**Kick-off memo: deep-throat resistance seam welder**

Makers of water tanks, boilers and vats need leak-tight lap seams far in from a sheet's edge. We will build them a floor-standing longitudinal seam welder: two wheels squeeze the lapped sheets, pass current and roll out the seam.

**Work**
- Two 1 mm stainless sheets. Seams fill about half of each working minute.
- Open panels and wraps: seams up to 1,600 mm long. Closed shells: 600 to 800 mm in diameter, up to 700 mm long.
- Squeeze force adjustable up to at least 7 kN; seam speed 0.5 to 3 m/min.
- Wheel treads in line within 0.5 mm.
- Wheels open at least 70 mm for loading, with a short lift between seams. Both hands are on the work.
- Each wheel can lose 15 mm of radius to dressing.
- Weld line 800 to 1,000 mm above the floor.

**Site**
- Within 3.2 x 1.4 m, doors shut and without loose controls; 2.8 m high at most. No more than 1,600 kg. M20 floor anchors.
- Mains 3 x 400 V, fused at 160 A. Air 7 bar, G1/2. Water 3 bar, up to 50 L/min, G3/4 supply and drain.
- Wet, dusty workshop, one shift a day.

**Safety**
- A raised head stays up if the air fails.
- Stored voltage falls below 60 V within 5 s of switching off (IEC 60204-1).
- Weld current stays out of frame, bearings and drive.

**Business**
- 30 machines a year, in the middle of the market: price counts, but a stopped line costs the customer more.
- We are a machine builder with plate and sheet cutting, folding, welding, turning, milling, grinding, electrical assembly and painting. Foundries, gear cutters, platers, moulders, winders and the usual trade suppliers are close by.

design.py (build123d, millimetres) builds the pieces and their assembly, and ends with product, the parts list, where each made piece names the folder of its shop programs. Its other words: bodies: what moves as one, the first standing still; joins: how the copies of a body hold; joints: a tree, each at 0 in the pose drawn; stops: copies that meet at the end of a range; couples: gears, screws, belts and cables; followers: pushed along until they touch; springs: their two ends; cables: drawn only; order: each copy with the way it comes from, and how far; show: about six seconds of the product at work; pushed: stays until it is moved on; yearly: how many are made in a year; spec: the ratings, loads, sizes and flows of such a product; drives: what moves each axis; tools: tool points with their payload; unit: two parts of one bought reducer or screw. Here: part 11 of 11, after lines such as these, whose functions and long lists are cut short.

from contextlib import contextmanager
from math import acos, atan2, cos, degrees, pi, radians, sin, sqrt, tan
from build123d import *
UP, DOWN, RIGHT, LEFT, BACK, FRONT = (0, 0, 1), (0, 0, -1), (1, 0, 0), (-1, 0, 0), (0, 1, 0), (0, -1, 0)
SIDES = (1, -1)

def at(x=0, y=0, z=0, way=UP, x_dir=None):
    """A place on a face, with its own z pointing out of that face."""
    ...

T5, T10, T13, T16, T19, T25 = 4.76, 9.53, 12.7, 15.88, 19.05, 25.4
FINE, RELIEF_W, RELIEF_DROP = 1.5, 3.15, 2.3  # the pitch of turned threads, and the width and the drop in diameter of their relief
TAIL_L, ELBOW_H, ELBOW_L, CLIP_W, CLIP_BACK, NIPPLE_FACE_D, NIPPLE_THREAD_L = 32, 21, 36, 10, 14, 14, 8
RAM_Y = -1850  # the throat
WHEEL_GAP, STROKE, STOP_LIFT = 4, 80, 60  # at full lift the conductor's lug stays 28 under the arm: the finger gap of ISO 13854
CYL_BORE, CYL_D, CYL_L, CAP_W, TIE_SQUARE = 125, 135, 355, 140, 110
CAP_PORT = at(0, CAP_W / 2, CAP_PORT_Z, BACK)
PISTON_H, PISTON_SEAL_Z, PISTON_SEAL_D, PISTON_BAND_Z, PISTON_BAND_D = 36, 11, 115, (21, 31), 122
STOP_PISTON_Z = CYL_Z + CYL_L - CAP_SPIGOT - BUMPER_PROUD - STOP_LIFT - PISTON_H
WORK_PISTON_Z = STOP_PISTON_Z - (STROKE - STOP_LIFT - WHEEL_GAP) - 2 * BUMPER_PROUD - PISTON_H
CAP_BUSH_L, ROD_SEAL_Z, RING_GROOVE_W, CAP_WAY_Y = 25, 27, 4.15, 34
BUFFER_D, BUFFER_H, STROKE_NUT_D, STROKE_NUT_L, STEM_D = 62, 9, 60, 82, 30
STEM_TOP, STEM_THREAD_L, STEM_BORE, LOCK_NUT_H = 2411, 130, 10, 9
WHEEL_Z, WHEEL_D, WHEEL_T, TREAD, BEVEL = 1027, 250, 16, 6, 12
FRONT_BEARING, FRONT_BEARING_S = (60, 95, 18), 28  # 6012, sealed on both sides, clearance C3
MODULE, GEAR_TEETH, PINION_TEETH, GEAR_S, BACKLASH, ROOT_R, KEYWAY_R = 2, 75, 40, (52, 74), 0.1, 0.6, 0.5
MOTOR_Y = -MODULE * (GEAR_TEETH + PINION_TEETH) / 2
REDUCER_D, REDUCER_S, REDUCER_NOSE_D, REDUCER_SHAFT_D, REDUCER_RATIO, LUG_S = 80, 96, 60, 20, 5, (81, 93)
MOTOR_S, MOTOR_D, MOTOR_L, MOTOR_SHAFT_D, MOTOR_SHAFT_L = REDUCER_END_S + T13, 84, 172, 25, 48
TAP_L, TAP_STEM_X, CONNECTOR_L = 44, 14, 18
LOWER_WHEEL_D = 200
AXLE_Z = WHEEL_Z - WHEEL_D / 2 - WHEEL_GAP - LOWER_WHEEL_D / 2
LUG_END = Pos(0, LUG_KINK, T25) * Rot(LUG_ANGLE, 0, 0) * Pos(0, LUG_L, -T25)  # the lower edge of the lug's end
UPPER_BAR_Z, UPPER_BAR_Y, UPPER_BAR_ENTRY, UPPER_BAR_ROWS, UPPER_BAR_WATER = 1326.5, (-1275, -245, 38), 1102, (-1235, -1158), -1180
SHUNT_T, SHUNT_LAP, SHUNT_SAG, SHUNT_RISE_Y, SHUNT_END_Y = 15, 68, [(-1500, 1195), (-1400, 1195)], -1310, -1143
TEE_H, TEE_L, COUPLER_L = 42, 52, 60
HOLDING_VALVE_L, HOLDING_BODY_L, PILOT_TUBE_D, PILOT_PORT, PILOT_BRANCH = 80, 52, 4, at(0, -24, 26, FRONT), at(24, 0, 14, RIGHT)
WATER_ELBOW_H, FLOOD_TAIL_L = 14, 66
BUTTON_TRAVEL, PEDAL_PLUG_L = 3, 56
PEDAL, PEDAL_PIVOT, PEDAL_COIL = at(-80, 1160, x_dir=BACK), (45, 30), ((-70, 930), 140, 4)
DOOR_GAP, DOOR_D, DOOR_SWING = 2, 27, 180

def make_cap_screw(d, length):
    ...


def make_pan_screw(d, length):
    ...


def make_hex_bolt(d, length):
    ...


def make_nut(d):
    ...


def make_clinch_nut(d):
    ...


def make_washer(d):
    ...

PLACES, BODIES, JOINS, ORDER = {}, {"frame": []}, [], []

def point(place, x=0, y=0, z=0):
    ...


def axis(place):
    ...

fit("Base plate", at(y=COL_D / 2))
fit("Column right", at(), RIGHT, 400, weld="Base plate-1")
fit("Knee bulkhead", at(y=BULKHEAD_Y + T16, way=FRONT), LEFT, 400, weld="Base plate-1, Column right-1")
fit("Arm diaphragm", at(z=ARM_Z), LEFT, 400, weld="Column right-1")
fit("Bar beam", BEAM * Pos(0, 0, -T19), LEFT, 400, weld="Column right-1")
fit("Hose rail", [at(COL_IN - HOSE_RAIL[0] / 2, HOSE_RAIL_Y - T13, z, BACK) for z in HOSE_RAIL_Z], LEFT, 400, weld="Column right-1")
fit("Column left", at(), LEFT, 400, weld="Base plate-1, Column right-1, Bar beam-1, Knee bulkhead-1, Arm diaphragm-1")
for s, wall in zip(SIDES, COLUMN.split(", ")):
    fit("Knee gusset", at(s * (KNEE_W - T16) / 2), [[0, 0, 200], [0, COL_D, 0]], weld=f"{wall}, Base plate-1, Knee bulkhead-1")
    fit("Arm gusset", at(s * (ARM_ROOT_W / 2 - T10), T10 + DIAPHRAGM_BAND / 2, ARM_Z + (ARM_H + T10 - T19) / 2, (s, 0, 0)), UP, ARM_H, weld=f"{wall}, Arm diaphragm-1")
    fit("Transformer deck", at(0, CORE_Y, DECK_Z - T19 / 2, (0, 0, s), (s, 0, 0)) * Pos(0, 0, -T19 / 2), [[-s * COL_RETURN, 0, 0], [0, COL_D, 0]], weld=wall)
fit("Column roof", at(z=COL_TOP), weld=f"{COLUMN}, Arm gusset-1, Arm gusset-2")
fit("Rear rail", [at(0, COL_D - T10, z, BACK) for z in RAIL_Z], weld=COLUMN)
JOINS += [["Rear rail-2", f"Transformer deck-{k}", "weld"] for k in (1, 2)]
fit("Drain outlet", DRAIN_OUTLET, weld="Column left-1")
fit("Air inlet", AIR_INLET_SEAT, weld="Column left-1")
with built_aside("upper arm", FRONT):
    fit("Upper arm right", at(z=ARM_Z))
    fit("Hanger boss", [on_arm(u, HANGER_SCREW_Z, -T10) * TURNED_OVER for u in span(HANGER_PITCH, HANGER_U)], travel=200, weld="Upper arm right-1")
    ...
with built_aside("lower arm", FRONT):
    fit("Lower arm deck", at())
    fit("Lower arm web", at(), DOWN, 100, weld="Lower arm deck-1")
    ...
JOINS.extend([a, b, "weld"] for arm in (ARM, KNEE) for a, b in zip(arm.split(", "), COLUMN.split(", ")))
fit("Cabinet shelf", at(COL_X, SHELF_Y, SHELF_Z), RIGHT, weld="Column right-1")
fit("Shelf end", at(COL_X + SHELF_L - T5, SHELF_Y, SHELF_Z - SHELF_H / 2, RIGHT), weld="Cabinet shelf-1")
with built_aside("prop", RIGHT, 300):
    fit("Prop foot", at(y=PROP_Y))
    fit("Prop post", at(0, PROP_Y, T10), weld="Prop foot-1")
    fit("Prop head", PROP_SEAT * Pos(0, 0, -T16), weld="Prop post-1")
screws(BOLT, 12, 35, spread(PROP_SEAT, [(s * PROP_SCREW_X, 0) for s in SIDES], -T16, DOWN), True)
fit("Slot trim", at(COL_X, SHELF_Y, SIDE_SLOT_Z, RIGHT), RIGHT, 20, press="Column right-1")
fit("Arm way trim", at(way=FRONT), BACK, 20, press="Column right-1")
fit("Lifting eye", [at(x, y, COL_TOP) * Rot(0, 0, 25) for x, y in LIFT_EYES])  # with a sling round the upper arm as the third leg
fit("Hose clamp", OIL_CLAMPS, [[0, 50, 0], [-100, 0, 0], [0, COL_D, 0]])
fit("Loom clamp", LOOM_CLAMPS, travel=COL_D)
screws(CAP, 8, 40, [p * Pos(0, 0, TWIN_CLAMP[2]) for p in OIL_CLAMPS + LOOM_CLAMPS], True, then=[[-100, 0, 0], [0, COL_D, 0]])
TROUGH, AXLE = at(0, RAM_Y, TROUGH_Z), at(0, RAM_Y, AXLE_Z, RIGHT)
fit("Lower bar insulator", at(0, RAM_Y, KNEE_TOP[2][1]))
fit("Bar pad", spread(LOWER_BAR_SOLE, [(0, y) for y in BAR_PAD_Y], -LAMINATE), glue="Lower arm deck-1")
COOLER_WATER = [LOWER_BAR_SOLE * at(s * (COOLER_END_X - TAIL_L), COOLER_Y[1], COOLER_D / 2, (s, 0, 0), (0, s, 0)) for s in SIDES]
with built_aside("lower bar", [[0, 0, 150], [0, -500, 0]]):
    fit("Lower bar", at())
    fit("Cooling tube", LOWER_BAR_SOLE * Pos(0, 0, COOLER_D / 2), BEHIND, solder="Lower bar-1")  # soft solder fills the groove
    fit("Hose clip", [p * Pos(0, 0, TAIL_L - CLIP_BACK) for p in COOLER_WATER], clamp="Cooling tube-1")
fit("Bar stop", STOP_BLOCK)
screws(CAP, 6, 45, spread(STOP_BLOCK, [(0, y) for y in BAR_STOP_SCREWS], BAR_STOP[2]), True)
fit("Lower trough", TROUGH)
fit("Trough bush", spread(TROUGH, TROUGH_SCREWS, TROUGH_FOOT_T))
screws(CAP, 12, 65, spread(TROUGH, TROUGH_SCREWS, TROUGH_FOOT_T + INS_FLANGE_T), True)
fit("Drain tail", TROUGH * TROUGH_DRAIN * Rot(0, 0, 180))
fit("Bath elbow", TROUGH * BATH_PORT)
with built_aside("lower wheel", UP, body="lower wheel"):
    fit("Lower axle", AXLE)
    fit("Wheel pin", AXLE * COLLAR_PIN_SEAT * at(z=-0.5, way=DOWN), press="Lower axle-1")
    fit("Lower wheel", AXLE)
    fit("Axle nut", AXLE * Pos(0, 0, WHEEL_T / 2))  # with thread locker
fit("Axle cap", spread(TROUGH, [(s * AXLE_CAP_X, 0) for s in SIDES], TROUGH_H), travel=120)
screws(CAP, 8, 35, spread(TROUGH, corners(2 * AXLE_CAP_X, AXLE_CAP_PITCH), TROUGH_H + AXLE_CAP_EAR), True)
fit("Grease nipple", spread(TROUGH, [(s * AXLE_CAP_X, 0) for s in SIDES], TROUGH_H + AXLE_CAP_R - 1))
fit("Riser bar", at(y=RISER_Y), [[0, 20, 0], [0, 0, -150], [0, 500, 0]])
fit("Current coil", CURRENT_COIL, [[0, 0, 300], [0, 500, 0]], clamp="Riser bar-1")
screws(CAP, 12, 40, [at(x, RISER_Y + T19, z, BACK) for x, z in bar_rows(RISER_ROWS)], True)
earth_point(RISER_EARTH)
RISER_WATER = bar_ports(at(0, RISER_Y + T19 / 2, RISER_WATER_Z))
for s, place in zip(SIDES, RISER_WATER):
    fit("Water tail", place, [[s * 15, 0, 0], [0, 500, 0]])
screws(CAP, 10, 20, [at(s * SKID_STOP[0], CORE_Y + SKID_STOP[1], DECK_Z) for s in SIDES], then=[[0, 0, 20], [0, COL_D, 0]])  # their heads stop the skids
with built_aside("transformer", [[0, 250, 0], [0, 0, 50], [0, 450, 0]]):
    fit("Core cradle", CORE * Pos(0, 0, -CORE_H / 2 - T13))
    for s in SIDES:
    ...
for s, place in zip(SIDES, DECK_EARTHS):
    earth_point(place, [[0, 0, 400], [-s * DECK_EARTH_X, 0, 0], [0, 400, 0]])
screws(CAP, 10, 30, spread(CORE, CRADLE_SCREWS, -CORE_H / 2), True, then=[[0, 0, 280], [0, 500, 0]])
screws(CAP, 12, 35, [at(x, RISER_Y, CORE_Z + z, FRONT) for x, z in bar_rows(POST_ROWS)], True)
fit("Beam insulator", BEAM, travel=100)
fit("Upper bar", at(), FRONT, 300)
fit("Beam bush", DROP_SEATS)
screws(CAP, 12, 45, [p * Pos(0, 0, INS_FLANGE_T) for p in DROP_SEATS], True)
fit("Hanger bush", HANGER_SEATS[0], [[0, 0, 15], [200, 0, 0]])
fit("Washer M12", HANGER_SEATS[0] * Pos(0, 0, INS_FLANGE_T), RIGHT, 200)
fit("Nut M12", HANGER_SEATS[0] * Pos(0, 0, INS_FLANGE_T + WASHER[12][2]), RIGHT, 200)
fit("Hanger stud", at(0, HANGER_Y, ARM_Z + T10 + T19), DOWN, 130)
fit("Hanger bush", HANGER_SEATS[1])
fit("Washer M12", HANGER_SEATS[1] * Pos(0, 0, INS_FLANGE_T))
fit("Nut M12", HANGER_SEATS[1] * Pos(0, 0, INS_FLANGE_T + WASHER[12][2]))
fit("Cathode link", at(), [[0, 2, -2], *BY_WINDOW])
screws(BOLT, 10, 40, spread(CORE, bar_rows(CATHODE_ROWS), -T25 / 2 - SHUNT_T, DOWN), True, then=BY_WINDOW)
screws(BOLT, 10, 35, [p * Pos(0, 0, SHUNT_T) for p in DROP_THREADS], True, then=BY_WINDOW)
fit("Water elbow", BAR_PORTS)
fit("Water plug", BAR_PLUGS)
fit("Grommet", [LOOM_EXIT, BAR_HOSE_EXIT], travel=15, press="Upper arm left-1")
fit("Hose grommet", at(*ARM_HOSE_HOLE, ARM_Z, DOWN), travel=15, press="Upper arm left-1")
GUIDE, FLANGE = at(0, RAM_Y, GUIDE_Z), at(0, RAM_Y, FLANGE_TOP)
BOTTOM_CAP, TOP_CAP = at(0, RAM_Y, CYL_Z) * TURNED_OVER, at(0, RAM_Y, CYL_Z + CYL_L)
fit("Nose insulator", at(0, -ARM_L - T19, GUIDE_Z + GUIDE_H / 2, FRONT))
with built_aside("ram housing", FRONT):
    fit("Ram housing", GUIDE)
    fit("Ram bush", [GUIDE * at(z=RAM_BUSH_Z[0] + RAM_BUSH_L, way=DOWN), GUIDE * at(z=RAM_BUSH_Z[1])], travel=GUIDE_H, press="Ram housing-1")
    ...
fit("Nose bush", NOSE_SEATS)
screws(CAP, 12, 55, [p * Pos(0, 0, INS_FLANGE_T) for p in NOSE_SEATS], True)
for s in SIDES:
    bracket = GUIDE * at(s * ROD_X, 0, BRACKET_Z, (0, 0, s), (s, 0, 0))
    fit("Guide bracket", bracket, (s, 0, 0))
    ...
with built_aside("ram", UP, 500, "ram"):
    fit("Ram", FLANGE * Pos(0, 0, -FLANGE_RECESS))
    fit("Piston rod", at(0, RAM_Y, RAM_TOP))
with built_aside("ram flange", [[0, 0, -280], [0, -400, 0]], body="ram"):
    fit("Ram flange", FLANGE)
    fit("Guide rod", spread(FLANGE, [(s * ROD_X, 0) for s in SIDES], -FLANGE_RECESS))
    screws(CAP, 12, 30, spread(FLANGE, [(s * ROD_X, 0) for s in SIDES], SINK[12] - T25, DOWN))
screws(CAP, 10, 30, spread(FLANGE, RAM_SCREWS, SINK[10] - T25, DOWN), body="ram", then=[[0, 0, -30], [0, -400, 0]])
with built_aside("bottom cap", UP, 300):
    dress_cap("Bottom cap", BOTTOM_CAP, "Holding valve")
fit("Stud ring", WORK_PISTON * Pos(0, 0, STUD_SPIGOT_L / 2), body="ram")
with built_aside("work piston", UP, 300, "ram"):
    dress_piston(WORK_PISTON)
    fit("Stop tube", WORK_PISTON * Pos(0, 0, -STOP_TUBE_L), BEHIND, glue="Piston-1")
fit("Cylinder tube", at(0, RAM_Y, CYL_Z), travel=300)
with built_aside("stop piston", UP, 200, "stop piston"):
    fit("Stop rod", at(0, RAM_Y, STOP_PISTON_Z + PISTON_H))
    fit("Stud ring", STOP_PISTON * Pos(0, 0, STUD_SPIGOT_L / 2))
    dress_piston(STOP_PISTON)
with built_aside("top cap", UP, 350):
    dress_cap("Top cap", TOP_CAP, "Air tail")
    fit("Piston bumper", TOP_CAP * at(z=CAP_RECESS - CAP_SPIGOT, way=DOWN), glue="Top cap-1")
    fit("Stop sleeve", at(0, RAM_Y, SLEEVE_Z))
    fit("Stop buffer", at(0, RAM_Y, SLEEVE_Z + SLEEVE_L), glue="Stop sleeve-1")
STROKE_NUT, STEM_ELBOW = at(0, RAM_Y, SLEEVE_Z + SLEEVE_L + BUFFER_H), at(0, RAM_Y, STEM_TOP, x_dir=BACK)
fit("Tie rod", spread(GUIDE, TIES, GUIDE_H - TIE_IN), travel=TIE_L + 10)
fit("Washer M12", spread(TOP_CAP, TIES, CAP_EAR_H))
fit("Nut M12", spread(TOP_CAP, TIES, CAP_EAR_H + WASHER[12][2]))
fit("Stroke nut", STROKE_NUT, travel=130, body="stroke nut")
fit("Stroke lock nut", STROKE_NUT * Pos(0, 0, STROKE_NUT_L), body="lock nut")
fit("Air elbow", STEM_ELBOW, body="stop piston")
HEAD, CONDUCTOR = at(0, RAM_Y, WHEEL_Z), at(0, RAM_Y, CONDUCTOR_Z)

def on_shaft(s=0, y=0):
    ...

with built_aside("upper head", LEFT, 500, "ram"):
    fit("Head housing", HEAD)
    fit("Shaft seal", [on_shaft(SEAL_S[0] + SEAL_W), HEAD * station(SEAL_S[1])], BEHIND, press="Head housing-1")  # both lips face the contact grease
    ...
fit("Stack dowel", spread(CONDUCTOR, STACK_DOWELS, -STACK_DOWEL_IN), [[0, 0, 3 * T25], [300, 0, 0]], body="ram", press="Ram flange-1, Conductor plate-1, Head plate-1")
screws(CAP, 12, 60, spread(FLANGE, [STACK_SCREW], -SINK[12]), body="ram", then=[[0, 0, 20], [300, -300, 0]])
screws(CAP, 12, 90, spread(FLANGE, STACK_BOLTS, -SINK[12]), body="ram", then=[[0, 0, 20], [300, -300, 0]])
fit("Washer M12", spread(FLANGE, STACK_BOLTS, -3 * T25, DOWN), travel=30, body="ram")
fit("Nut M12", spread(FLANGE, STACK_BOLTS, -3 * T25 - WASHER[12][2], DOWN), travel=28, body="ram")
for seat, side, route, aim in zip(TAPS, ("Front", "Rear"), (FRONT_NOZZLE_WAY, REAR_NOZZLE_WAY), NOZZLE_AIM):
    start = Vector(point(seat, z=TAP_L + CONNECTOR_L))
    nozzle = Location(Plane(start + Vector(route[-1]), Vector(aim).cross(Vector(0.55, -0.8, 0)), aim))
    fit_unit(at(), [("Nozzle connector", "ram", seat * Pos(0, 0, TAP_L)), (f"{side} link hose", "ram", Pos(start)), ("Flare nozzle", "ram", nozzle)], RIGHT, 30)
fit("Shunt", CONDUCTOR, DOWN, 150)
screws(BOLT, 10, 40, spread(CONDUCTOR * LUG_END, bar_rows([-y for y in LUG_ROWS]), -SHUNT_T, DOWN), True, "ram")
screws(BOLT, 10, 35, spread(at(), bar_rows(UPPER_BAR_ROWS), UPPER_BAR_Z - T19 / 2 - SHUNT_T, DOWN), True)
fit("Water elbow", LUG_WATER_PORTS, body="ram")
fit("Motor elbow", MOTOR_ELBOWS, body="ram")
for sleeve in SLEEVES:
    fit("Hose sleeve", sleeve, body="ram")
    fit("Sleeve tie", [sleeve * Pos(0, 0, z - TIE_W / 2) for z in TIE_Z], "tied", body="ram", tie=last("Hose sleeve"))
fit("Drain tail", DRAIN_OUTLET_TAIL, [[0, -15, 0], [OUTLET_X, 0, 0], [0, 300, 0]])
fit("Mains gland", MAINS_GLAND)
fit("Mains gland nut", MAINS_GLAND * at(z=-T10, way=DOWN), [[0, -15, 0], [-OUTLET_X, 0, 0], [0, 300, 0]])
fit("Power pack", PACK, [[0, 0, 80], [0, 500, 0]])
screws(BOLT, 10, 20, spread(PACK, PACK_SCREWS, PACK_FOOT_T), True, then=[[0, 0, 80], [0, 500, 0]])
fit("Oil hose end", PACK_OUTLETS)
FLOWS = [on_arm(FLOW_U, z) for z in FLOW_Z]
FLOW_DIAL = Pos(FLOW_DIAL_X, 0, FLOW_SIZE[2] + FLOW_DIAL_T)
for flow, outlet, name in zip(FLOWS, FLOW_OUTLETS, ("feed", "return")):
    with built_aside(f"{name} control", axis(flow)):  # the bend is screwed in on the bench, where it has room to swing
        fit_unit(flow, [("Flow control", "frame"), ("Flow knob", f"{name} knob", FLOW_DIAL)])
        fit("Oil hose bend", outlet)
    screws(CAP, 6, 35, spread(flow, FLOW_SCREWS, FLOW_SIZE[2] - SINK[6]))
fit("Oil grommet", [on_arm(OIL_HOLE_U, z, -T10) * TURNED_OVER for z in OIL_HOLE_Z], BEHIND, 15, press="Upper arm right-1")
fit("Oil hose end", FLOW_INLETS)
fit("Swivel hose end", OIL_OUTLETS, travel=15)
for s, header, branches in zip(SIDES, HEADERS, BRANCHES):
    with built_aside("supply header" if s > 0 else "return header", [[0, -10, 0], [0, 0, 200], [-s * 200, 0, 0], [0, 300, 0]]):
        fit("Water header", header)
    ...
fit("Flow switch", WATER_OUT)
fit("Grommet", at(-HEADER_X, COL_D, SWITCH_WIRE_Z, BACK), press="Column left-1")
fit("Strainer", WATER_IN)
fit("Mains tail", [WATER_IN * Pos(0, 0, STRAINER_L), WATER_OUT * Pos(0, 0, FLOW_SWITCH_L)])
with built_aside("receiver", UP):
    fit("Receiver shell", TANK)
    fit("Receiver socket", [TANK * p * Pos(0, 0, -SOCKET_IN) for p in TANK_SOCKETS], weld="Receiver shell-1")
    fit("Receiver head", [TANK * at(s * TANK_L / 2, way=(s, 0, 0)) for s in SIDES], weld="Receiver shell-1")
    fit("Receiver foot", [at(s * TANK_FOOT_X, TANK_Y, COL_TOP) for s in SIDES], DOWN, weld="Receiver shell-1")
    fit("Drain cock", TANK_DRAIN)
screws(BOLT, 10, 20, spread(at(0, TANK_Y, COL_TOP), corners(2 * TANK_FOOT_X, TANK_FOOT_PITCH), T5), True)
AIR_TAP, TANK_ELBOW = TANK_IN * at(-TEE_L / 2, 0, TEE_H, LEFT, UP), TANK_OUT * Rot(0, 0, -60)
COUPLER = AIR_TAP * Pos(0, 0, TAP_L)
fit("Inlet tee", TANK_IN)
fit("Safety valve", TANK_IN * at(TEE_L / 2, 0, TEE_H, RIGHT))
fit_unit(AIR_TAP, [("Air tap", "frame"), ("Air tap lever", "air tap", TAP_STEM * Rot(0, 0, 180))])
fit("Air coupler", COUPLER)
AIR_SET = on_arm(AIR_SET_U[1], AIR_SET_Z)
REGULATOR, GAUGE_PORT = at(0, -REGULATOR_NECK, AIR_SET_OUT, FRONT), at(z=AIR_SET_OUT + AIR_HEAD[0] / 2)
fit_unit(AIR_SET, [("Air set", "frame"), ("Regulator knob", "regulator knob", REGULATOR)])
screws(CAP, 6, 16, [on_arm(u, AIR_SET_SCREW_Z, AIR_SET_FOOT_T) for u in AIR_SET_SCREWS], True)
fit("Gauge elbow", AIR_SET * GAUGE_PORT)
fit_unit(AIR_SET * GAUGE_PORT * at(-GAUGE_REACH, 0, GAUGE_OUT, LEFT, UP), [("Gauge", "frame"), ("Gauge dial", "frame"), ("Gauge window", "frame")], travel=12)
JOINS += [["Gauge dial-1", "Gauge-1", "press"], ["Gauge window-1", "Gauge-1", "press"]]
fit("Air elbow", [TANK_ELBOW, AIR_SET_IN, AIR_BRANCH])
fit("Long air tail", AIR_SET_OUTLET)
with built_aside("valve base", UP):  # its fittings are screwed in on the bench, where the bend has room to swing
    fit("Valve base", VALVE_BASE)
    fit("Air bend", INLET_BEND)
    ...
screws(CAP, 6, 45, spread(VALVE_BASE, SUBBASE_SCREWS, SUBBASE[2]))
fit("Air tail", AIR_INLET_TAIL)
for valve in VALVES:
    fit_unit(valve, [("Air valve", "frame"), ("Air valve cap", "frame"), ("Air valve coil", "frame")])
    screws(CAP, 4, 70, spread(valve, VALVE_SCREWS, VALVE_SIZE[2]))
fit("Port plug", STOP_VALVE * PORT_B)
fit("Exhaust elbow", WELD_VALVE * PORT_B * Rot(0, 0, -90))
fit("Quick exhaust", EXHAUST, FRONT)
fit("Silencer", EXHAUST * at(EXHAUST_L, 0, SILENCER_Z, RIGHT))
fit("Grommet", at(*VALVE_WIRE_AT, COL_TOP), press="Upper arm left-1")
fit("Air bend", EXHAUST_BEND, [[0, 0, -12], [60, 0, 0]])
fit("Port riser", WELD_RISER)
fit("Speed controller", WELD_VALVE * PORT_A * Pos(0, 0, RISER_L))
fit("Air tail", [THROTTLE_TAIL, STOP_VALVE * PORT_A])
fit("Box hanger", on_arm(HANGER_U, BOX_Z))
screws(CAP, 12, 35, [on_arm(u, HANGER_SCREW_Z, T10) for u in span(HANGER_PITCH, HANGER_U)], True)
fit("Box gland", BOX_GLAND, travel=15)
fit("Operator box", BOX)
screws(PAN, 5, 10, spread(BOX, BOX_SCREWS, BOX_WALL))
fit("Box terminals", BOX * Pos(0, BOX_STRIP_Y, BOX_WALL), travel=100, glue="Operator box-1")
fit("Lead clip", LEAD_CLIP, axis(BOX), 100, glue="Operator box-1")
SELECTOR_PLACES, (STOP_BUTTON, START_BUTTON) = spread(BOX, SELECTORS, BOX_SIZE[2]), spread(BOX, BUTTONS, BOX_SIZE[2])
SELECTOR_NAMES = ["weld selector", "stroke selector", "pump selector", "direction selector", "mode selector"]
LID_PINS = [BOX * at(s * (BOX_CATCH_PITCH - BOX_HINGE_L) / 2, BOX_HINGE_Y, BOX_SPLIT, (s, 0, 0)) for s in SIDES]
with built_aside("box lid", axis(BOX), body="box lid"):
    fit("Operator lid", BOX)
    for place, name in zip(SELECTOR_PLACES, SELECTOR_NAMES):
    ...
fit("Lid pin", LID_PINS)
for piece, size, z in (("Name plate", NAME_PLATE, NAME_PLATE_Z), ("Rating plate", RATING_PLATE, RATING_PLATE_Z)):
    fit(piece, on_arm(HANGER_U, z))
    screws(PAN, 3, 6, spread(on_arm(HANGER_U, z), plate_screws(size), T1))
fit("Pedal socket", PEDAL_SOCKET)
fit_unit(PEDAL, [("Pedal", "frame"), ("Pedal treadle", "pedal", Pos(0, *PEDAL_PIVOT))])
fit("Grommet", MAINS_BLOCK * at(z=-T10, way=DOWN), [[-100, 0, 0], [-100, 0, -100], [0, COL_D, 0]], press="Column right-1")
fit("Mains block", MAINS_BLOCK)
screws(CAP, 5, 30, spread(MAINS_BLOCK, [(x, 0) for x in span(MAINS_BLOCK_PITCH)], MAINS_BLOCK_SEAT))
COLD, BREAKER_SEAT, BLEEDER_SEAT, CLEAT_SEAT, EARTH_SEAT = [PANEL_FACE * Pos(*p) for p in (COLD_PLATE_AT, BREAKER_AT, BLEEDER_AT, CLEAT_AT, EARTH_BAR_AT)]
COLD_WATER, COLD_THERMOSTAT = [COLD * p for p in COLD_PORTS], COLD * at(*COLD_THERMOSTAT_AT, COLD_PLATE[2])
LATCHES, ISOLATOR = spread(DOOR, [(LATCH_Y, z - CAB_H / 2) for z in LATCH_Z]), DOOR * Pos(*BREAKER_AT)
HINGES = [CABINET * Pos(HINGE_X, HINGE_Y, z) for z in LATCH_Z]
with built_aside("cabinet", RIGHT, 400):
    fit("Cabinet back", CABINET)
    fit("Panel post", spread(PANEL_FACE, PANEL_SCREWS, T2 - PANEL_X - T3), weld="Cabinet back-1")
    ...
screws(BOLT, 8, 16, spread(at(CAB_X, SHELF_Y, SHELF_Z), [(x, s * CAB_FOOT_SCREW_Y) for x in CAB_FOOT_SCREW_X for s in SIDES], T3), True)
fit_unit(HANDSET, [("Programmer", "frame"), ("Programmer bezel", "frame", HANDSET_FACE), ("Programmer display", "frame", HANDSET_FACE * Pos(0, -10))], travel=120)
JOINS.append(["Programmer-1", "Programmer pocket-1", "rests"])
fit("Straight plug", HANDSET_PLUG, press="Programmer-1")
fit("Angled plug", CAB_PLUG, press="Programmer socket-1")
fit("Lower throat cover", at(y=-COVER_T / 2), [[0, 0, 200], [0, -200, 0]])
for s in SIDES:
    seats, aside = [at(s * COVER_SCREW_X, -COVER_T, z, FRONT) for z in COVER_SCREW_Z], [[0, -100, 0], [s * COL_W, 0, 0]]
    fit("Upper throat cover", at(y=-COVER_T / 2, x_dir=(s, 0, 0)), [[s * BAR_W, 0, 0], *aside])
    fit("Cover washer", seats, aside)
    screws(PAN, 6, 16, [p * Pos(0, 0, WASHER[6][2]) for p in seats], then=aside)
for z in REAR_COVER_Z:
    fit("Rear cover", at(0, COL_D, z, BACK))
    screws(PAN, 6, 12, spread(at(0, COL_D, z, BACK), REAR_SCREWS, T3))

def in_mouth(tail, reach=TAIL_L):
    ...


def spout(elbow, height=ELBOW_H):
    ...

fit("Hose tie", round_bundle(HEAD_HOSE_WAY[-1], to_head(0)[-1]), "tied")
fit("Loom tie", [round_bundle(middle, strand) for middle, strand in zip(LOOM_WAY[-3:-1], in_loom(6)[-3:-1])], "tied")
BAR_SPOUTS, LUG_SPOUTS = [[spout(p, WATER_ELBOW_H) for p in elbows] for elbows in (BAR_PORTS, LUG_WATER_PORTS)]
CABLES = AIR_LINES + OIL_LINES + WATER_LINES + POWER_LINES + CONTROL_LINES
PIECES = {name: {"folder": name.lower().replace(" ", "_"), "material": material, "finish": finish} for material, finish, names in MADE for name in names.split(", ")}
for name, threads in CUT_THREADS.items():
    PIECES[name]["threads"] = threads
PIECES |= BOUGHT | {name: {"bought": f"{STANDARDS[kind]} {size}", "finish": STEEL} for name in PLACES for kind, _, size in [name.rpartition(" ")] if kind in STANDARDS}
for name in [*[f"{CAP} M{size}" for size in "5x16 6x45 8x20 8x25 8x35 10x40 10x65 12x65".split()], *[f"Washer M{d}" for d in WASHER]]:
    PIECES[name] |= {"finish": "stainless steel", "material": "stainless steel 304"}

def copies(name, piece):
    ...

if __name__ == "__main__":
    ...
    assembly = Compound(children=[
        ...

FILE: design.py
        *copies("Cap screw M5x30", make_cap_screw(5, 30)),  # Cap screw M5x30
        *copies("Cap screw M6x16", make_cap_screw(6, 16)),  # Cap screw M6x16
        *copies("Cap screw M6x20", make_cap_screw(6, 20)),  # Cap screw M6x20
        *copies("Cap screw M6x30", make_cap_screw(6, 30)),  # Cap screw M6x30
        *copies("Cap screw M6x35", make_cap_screw(6, 35)),  # Cap screw M6x35
        *copies("Cap screw M6x45", make_cap_screw(6, 45)),  # Cap screw M6x45
        *copies("Cap screw M6x60", make_cap_screw(6, 60)),  # Cap screw M6x60
        *copies("Cap screw M8x16", make_cap_screw(8, 16)),  # Cap screw M8x16
        *copies("Cap screw M8x20", make_cap_screw(8, 20)),  # Cap screw M8x20
        *copies("Cap screw M8x25", make_cap_screw(8, 25)),  # Cap screw M8x25
        *copies("Cap screw M8x35", make_cap_screw(8, 35)),  # Cap screw M8x35
        *copies("Cap screw M8x40", make_cap_screw(8, 40)),  # Cap screw M8x40
        *copies("Cap screw M10x20", make_cap_screw(10, 20)),  # Cap screw M10x20
        *copies("Cap screw M10x30", make_cap_screw(10, 30)),  # Cap screw M10x30
        *copies("Cap screw M10x35", make_cap_screw(10, 35)),  # Cap screw M10x35
        *copies("Cap screw M10x40", make_cap_screw(10, 40)),  # Cap screw M10x40
        *copies("Cap screw M10x65", make_cap_screw(10, 65)),  # Cap screw M10x65
        *copies("Cap screw M10x180", make_cap_screw(10, 180)),  # Cap screw M10x180
        *copies("Cap screw M10x220", make_cap_screw(10, 220)),  # Cap screw M10x220
        *copies("Cap screw M12x30", make_cap_screw(12, 30)),  # Cap screw M12x30
        *copies("Cap screw M12x35", make_cap_screw(12, 35)),  # Cap screw M12x35
        *copies("Cap screw M12x40", make_cap_screw(12, 40)),  # Cap screw M12x40
        *copies("Cap screw M12x45", make_cap_screw(12, 45)),  # Cap screw M12x45
        *copies("Cap screw M12x55", make_cap_screw(12, 55)),  # Cap screw M12x55
        *copies("Cap screw M12x60", make_cap_screw(12, 60)),  # Cap screw M12x60
        *copies("Cap screw M12x65", make_cap_screw(12, 65)),  # Cap screw M12x65
        *copies("Cap screw M12x90", make_cap_screw(12, 90)),  # Cap screw M12x90
        *copies("Hex bolt M8x16", make_hex_bolt(8, 16)),  # Hex bolt M8x16
        *copies("Hex bolt M10x20", make_hex_bolt(10, 20)),  # Hex bolt M10x20
        *copies("Hex bolt M10x35", make_hex_bolt(10, 35)),  # Hex bolt M10x35
        *copies("Hex bolt M10x40", make_hex_bolt(10, 40)),  # Hex bolt M10x40
        *copies("Hex bolt M12x35", make_hex_bolt(12, 35)),  # Hex bolt M12x35
        *copies("Clinch nut M4", make_clinch_nut(4)),  # Clinch nut M4
        *copies("Clinch nut M6", make_clinch_nut(6)),  # Clinch nut M6
        *copies("Nut M8", make_nut(8)),  # Nut M8
        *copies("Nut M12", make_nut(12)),  # Nut M12
        *copies("Pan screw M3x6", make_pan_screw(3, 6)),  # Pan screw M3x6
        *copies("Pan screw M4x8", make_pan_screw(4, 8)),  # Pan screw M4x8
        *copies("Pan screw M4x10", make_pan_screw(4, 10)),  # Pan screw M4x10
        *copies("Pan screw M5x10", make_pan_screw(5, 10)),  # Pan screw M5x10
        *copies("Pan screw M6x12", make_pan_screw(6, 12)),  # Pan screw M6x12
        *copies("Pan screw M6x16", make_pan_screw(6, 16)),  # Pan screw M6x16
        *copies("Washer M6", make_washer(6)),  # Washer M6
        *copies("Washer M8", make_washer(8)),  # Washer M8
        *copies("Washer M10", make_washer(10)),  # Washer M10
        *copies("Washer M12", make_washer(12)),  # Washer M12
    ])


def joint(name, kind, on, place, limits=None, **more):
    """The joint moves the body of its own name about or along the place's z."""
    return {"name": name, "type": kind, "on": on, "moves": name, "at": point(place), "axis": axis(place)} | ({"range": limits} if limits else {}) | more


def hand_set(name, on, place, limits, moving, fixed):
    return joint(name, "hinge", on, place, limits, holds_by=[moving, fixed])


LIFT = STROKE - WHEEL_GAP
WELD_FORCE = round(0.64 * pi * CYL_BORE**2 / 4, -1)  # at 6.4 bar; the head's weight adds 1200 N and the seals take 400 N, so that 5.8 bar is enough
SEAM_TURN, SHEETS_T = 300, 2
NUT_TURN = [360 * travel / FINE for travel in (STEM_TOP - STEM_THREAD_L - STROKE_NUT.position.Z - STROKE_NUT_L / 2, STEM_TOP - STROKE_NUT.position.Z - STROKE_NUT_L - LOCK_NUT_H)]

product = {
    "name": "Deep-throat resistance seam welder",
    "yearly": 30,
    "pieces": PIECES,
    "bodies": BODIES,
    "joins": JOINS,

    "joints": [
        joint("stop piston", "slide", "frame", at(0, RAM_Y, STOP_PISTON_Z), [0, STOP_LIFT]),
        joint("ram", "slide", "frame", FLANGE, [-WHEEL_GAP, LIFT], after={"stop piston": STOP_LIFT}),
        joint("lock nut", "screw", "stop piston", STROKE_NUT, NUT_TURN, pitch=FINE, after={"stop piston": STOP_LIFT, "stroke nut": NUT_TURN[0]}, holds_by=["Stroke lock nut-1", "Stroke nut-1"]),
        joint("stroke nut", "screw", "stop piston", STROKE_NUT, NUT_TURN, pitch=FINE, after={"stop piston": STOP_LIFT, "lock nut": NUT_TURN[1]}, holds_by=["Stroke lock nut-1", "Stroke nut-1"]),
        joint("upper wheel", "hinge", "ram", on_shaft(FRONT_BEARING_S)),
        joint("pinion", "hinge", "ram", on_shaft(REDUCER_S, MOTOR_Y)),
        joint("motor shaft", "hinge", "ram", on_shaft(MOTOR_S, MOTOR_Y)),
        joint("lower wheel", "hinge", "frame", AXLE),  # it idles: the work turns it
        *[hand_set(name, "door", place, [0, 90], f"Latch barrel-{k}", f"Latch body-{k}") for k, (name, place) in enumerate(zip(("lower latch", "upper latch"), LATCHES), 1)],
        joint("door", "hinge", "frame", HINGES[0], [0, DOOR_SWING], after={"lower latch": 90, "upper latch": 90, "isolator": 90}, holds_by="hand"),
        hand_set("isolator", "door", ISOLATOR, [0, 90], "Isolator handle-1", "Isolator base-1"),
        joint("breaker shaft", "hinge", "frame", BREAKER_SEAT, [0, 90]),
        *[hand_set(name, "frame", place * FLOW_DIAL, [-150, 150], f"Flow knob-{k}", f"Flow control-{k}") for k, (name, place) in enumerate(zip(("feed knob", "return knob"), FLOWS), 1)],
        hand_set("box lid", "frame", LID_PINS[0], [0, 120], "Operator lid-1", "Operator box-1"),  # its catches hold it shut only; open, it hangs
        *[hand_set(name, "box lid", place, [-90, 0], f"Selector knob-{k}", f"Selector bezel-{k}") for k, (name, place) in enumerate(zip(SELECTOR_NAMES, SELECTOR_PLACES), 1)],
        joint("stop button", "slide", "box lid", STOP_BUTTON, [-BUTTON_TRAVEL, 0]),
        joint("start button", "slide", "box lid", START_BUTTON, [-BUTTON_TRAVEL, 0]),
        hand_set("front tap", "ram", TAPS[0] * TAP_STEM, [0, 90], "Water tap lever-1", "Water tap-1"),
        hand_set("rear tap", "ram", TAPS[1] * TAP_STEM, [-90, 0], "Water tap lever-2", "Water tap-2"),
        hand_set("air tap", "frame", AIR_TAP * TAP_STEM, [0, 90], "Air tap lever-1", "Air tap-1"),
        hand_set("regulator knob", "frame", AIR_SET * REGULATOR, None, "Regulator knob-1", "Air set-1"),  # it ends after several turns
        hand_set("pedal", "frame", PEDAL * at(0, *PEDAL_PIVOT, RIGHT), [-9, 0], "Pedal treadle-1", "Pedal-1"),  # it keeps no setting: the switch's own spring lifts it
    ],
    "stops": [
        {"joint": "stop piston", "at": 0, "between": ["Stroke nut-1", "Stop buffer-1"]},
        {"joint": "stop piston", "at": STOP_LIFT, "between": ["Piston-2", "Piston bumper-3"]},
        {"joint": "ram", "at": -WHEEL_GAP, "between": ["Upper wheel-1", "Lower wheel-1"]},
        {"joint": "ram", "at": LIFT, "between": ["Piston bumper-1", "Piston bumper-2"]},
        {"joint": "door", "at": DOOR_SWING, "between": ["Cabinet door-1", "Hinge leaf-1"]},
    ],
    "couples": [
        {"follows": "pinion", "drive": "upper wheel", "ratio": -GEAR_TEETH / PINION_TEETH, "between": ["Pinion-1", "Wheel gear-1"]},
        {"follows": "motor shaft", "drive": "pinion", "ratio": REDUCER_RATIO, "between": ["Reducer input-1", "Reducer output-1"], "unit": True},
    ],
    "followers": [{"joint": "breaker shaft", "between": ["Breaker shaft-1", "Isolator handle-1"], "pushed": True}],
    "drives": [
        # Rated: 5 bar on the rod side. Peak: 6.4 bar on the ram's full bore, 7 bar on the stop piston's rod side; the ram carries the stop piston up
        {"joint": "ram", "by": ["Cylinder tube-1", "Piston-1"], "rated": 5700, "peak": WELD_FORCE, "speed": 150, "brake": True},  # the holding valve
        {"joint": "stop piston", "by": ["Cylinder tube-1", "Piston-2"], "rated": 5700, "peak": WELD_FORCE, "speed": 100, "brake": False},
        # 17 N m at 10 bar across the motor, 25 N m at 15 bar; x 5 x 75/40 x 0.93. 23 degrees a second are 3 m/min
        {"joint": "upper wheel", "by": ["Oil motor-1", "Motor shaft-1"], "rated": 148, "peak": 218, "speed": 23, "brake": False},
    ],
    "tools": [{"on": "Upper wheel-1", "at": [0, RAM_Y, WHEEL_Z - WHEEL_D / 2], "payload_kg": 0}],
    "springs": [{"copy": "Shunt-1", "from": ["frame", [0, SHUNT_END_Y, UPPER_BAR_Z - (T19 + SHUNT_T) / 2]], "to": ["ram", point(CONDUCTOR * LUG_END, 0, -SHUNT_LAP, -SHUNT_T / 2)]}],
    "cables": CABLES,
    "order": ORDER,
    "show": [
        {"move": {"stop piston": STOP_LIFT, "ram": LIFT}, "seconds": 1},
        {"move": {"stroke selector": -90, "pedal": -9}, "seconds": 0.3},
        {"move": {"stop piston": 0, "ram": SHEETS_T - WHEEL_GAP}, "seconds": 0.8},
        {"move": {"upper wheel": SEAM_TURN, "lower wheel": SEAM_TURN * WHEEL_D / LOWER_WHEEL_D}, "seconds": 3, "steady": True},
        {"move": {"ram": LIFT - STOP_LIFT, "pedal": 0}, "seconds": 0.4},
        {"move": {"stop piston": STOP_LIFT, "ram": LIFT, "stroke selector": 0}, "seconds": 0.8},
    ],
    "spec": {
        "grams": 1_350_000,
        "size": [1210, None, 2450],
        "volts": 400,
        "watts": 100_000,  # volt-amperes at half duty
        "mates": [
            ["Air inlet-1", "G1/2 port"],
            ["Drain outlet-1", "G3/4 port"],
            ["Water header-1", "G3/4 port"],
            ["Top cap-1", "G3/8 port"],
            ["Operator lid-1", "22 hole", point(STOP_BUTTON), axis(STOP_BUTTON)],
        ],
        "work": [{"drive": "ram", "by": "fluid", "out": "ram", "travel": STROKE, "newtons": 5900, "rated": WELD_FORCE}],
        "flows": [
            *[{"of": "water", "bar": 3, "in": in_mouth(inlet), "out": in_mouth(outlet), "bore": 4}
              for inlet, outlet in (UNION_WATER[::-1], BAR_SPOUTS[::-1], LUG_SPOUTS, COLD_WATER, RISER_WATER, COOLER_WATER[::-1], LOWER_TURN_WATER, CATHODE_WATER, UPPER_TURN_WATER[::-1], ANODE_WATER[::-1])],
            *[{"of": "water", "bar": 3, "in": in_mouth(tail, FLOOD_TAIL_L), "out": in_mouth(seat, TAP_L + CONNECTOR_L), "open": {name: 0}, "shut": {name: 90 * s}, "bore": 4}
              for name, tail, seat, s in zip(("front tap", "rear tap"), FLOOD_TAILS, TAPS, SIDES)],
            {"of": "air", "bar": 7, "in": in_mouth(COUPLER, COUPLER_L), "out": in_mouth(spout(TANK_ELBOW)), "open": {"air tap": 0}, "shut": {"air tap": 90}, "bore": 6},
            # Into the cylinder's three rooms: lift, weld and stop
            *[{"of": "air", "bar": 7, "in": in_mouth(inlet, reach), "out": [0, RAM_Y + CAP_WAY_Y, z], "bore": 6}
              for inlet, reach, z in ((BOTTOM_CAP * CAP_PORT, HOLDING_VALVE_L, WORK_PISTON_Z - 10), (spout(STEM_ELBOW), TAIL_L, STOP_PISTON_Z - 10), (TOP_CAP * CAP_PORT, TAIL_L, STOP_PISTON_Z + PISTON_H + 10))],
        ],
        "loads": [
            {"on": "Upper wheel-1", "newtons": WELD_FORCE, "way": list(UP), "at": [0, RAM_Y, WHEEL_Z - WHEEL_D / 2]},
            {"on": "Lower wheel-1", "newtons": WELD_FORCE, "way": list(DOWN), "at": [0, RAM_Y, AXLE_Z + LOWER_WHEEL_D / 2]},
            {"joint": "upper wheel", "newton_metres": 148},
            {"in": "Receiver shell-1", "bar": 10},
            {"in": "Cylinder tube-1", "bar": 10},
        ],
    },
}
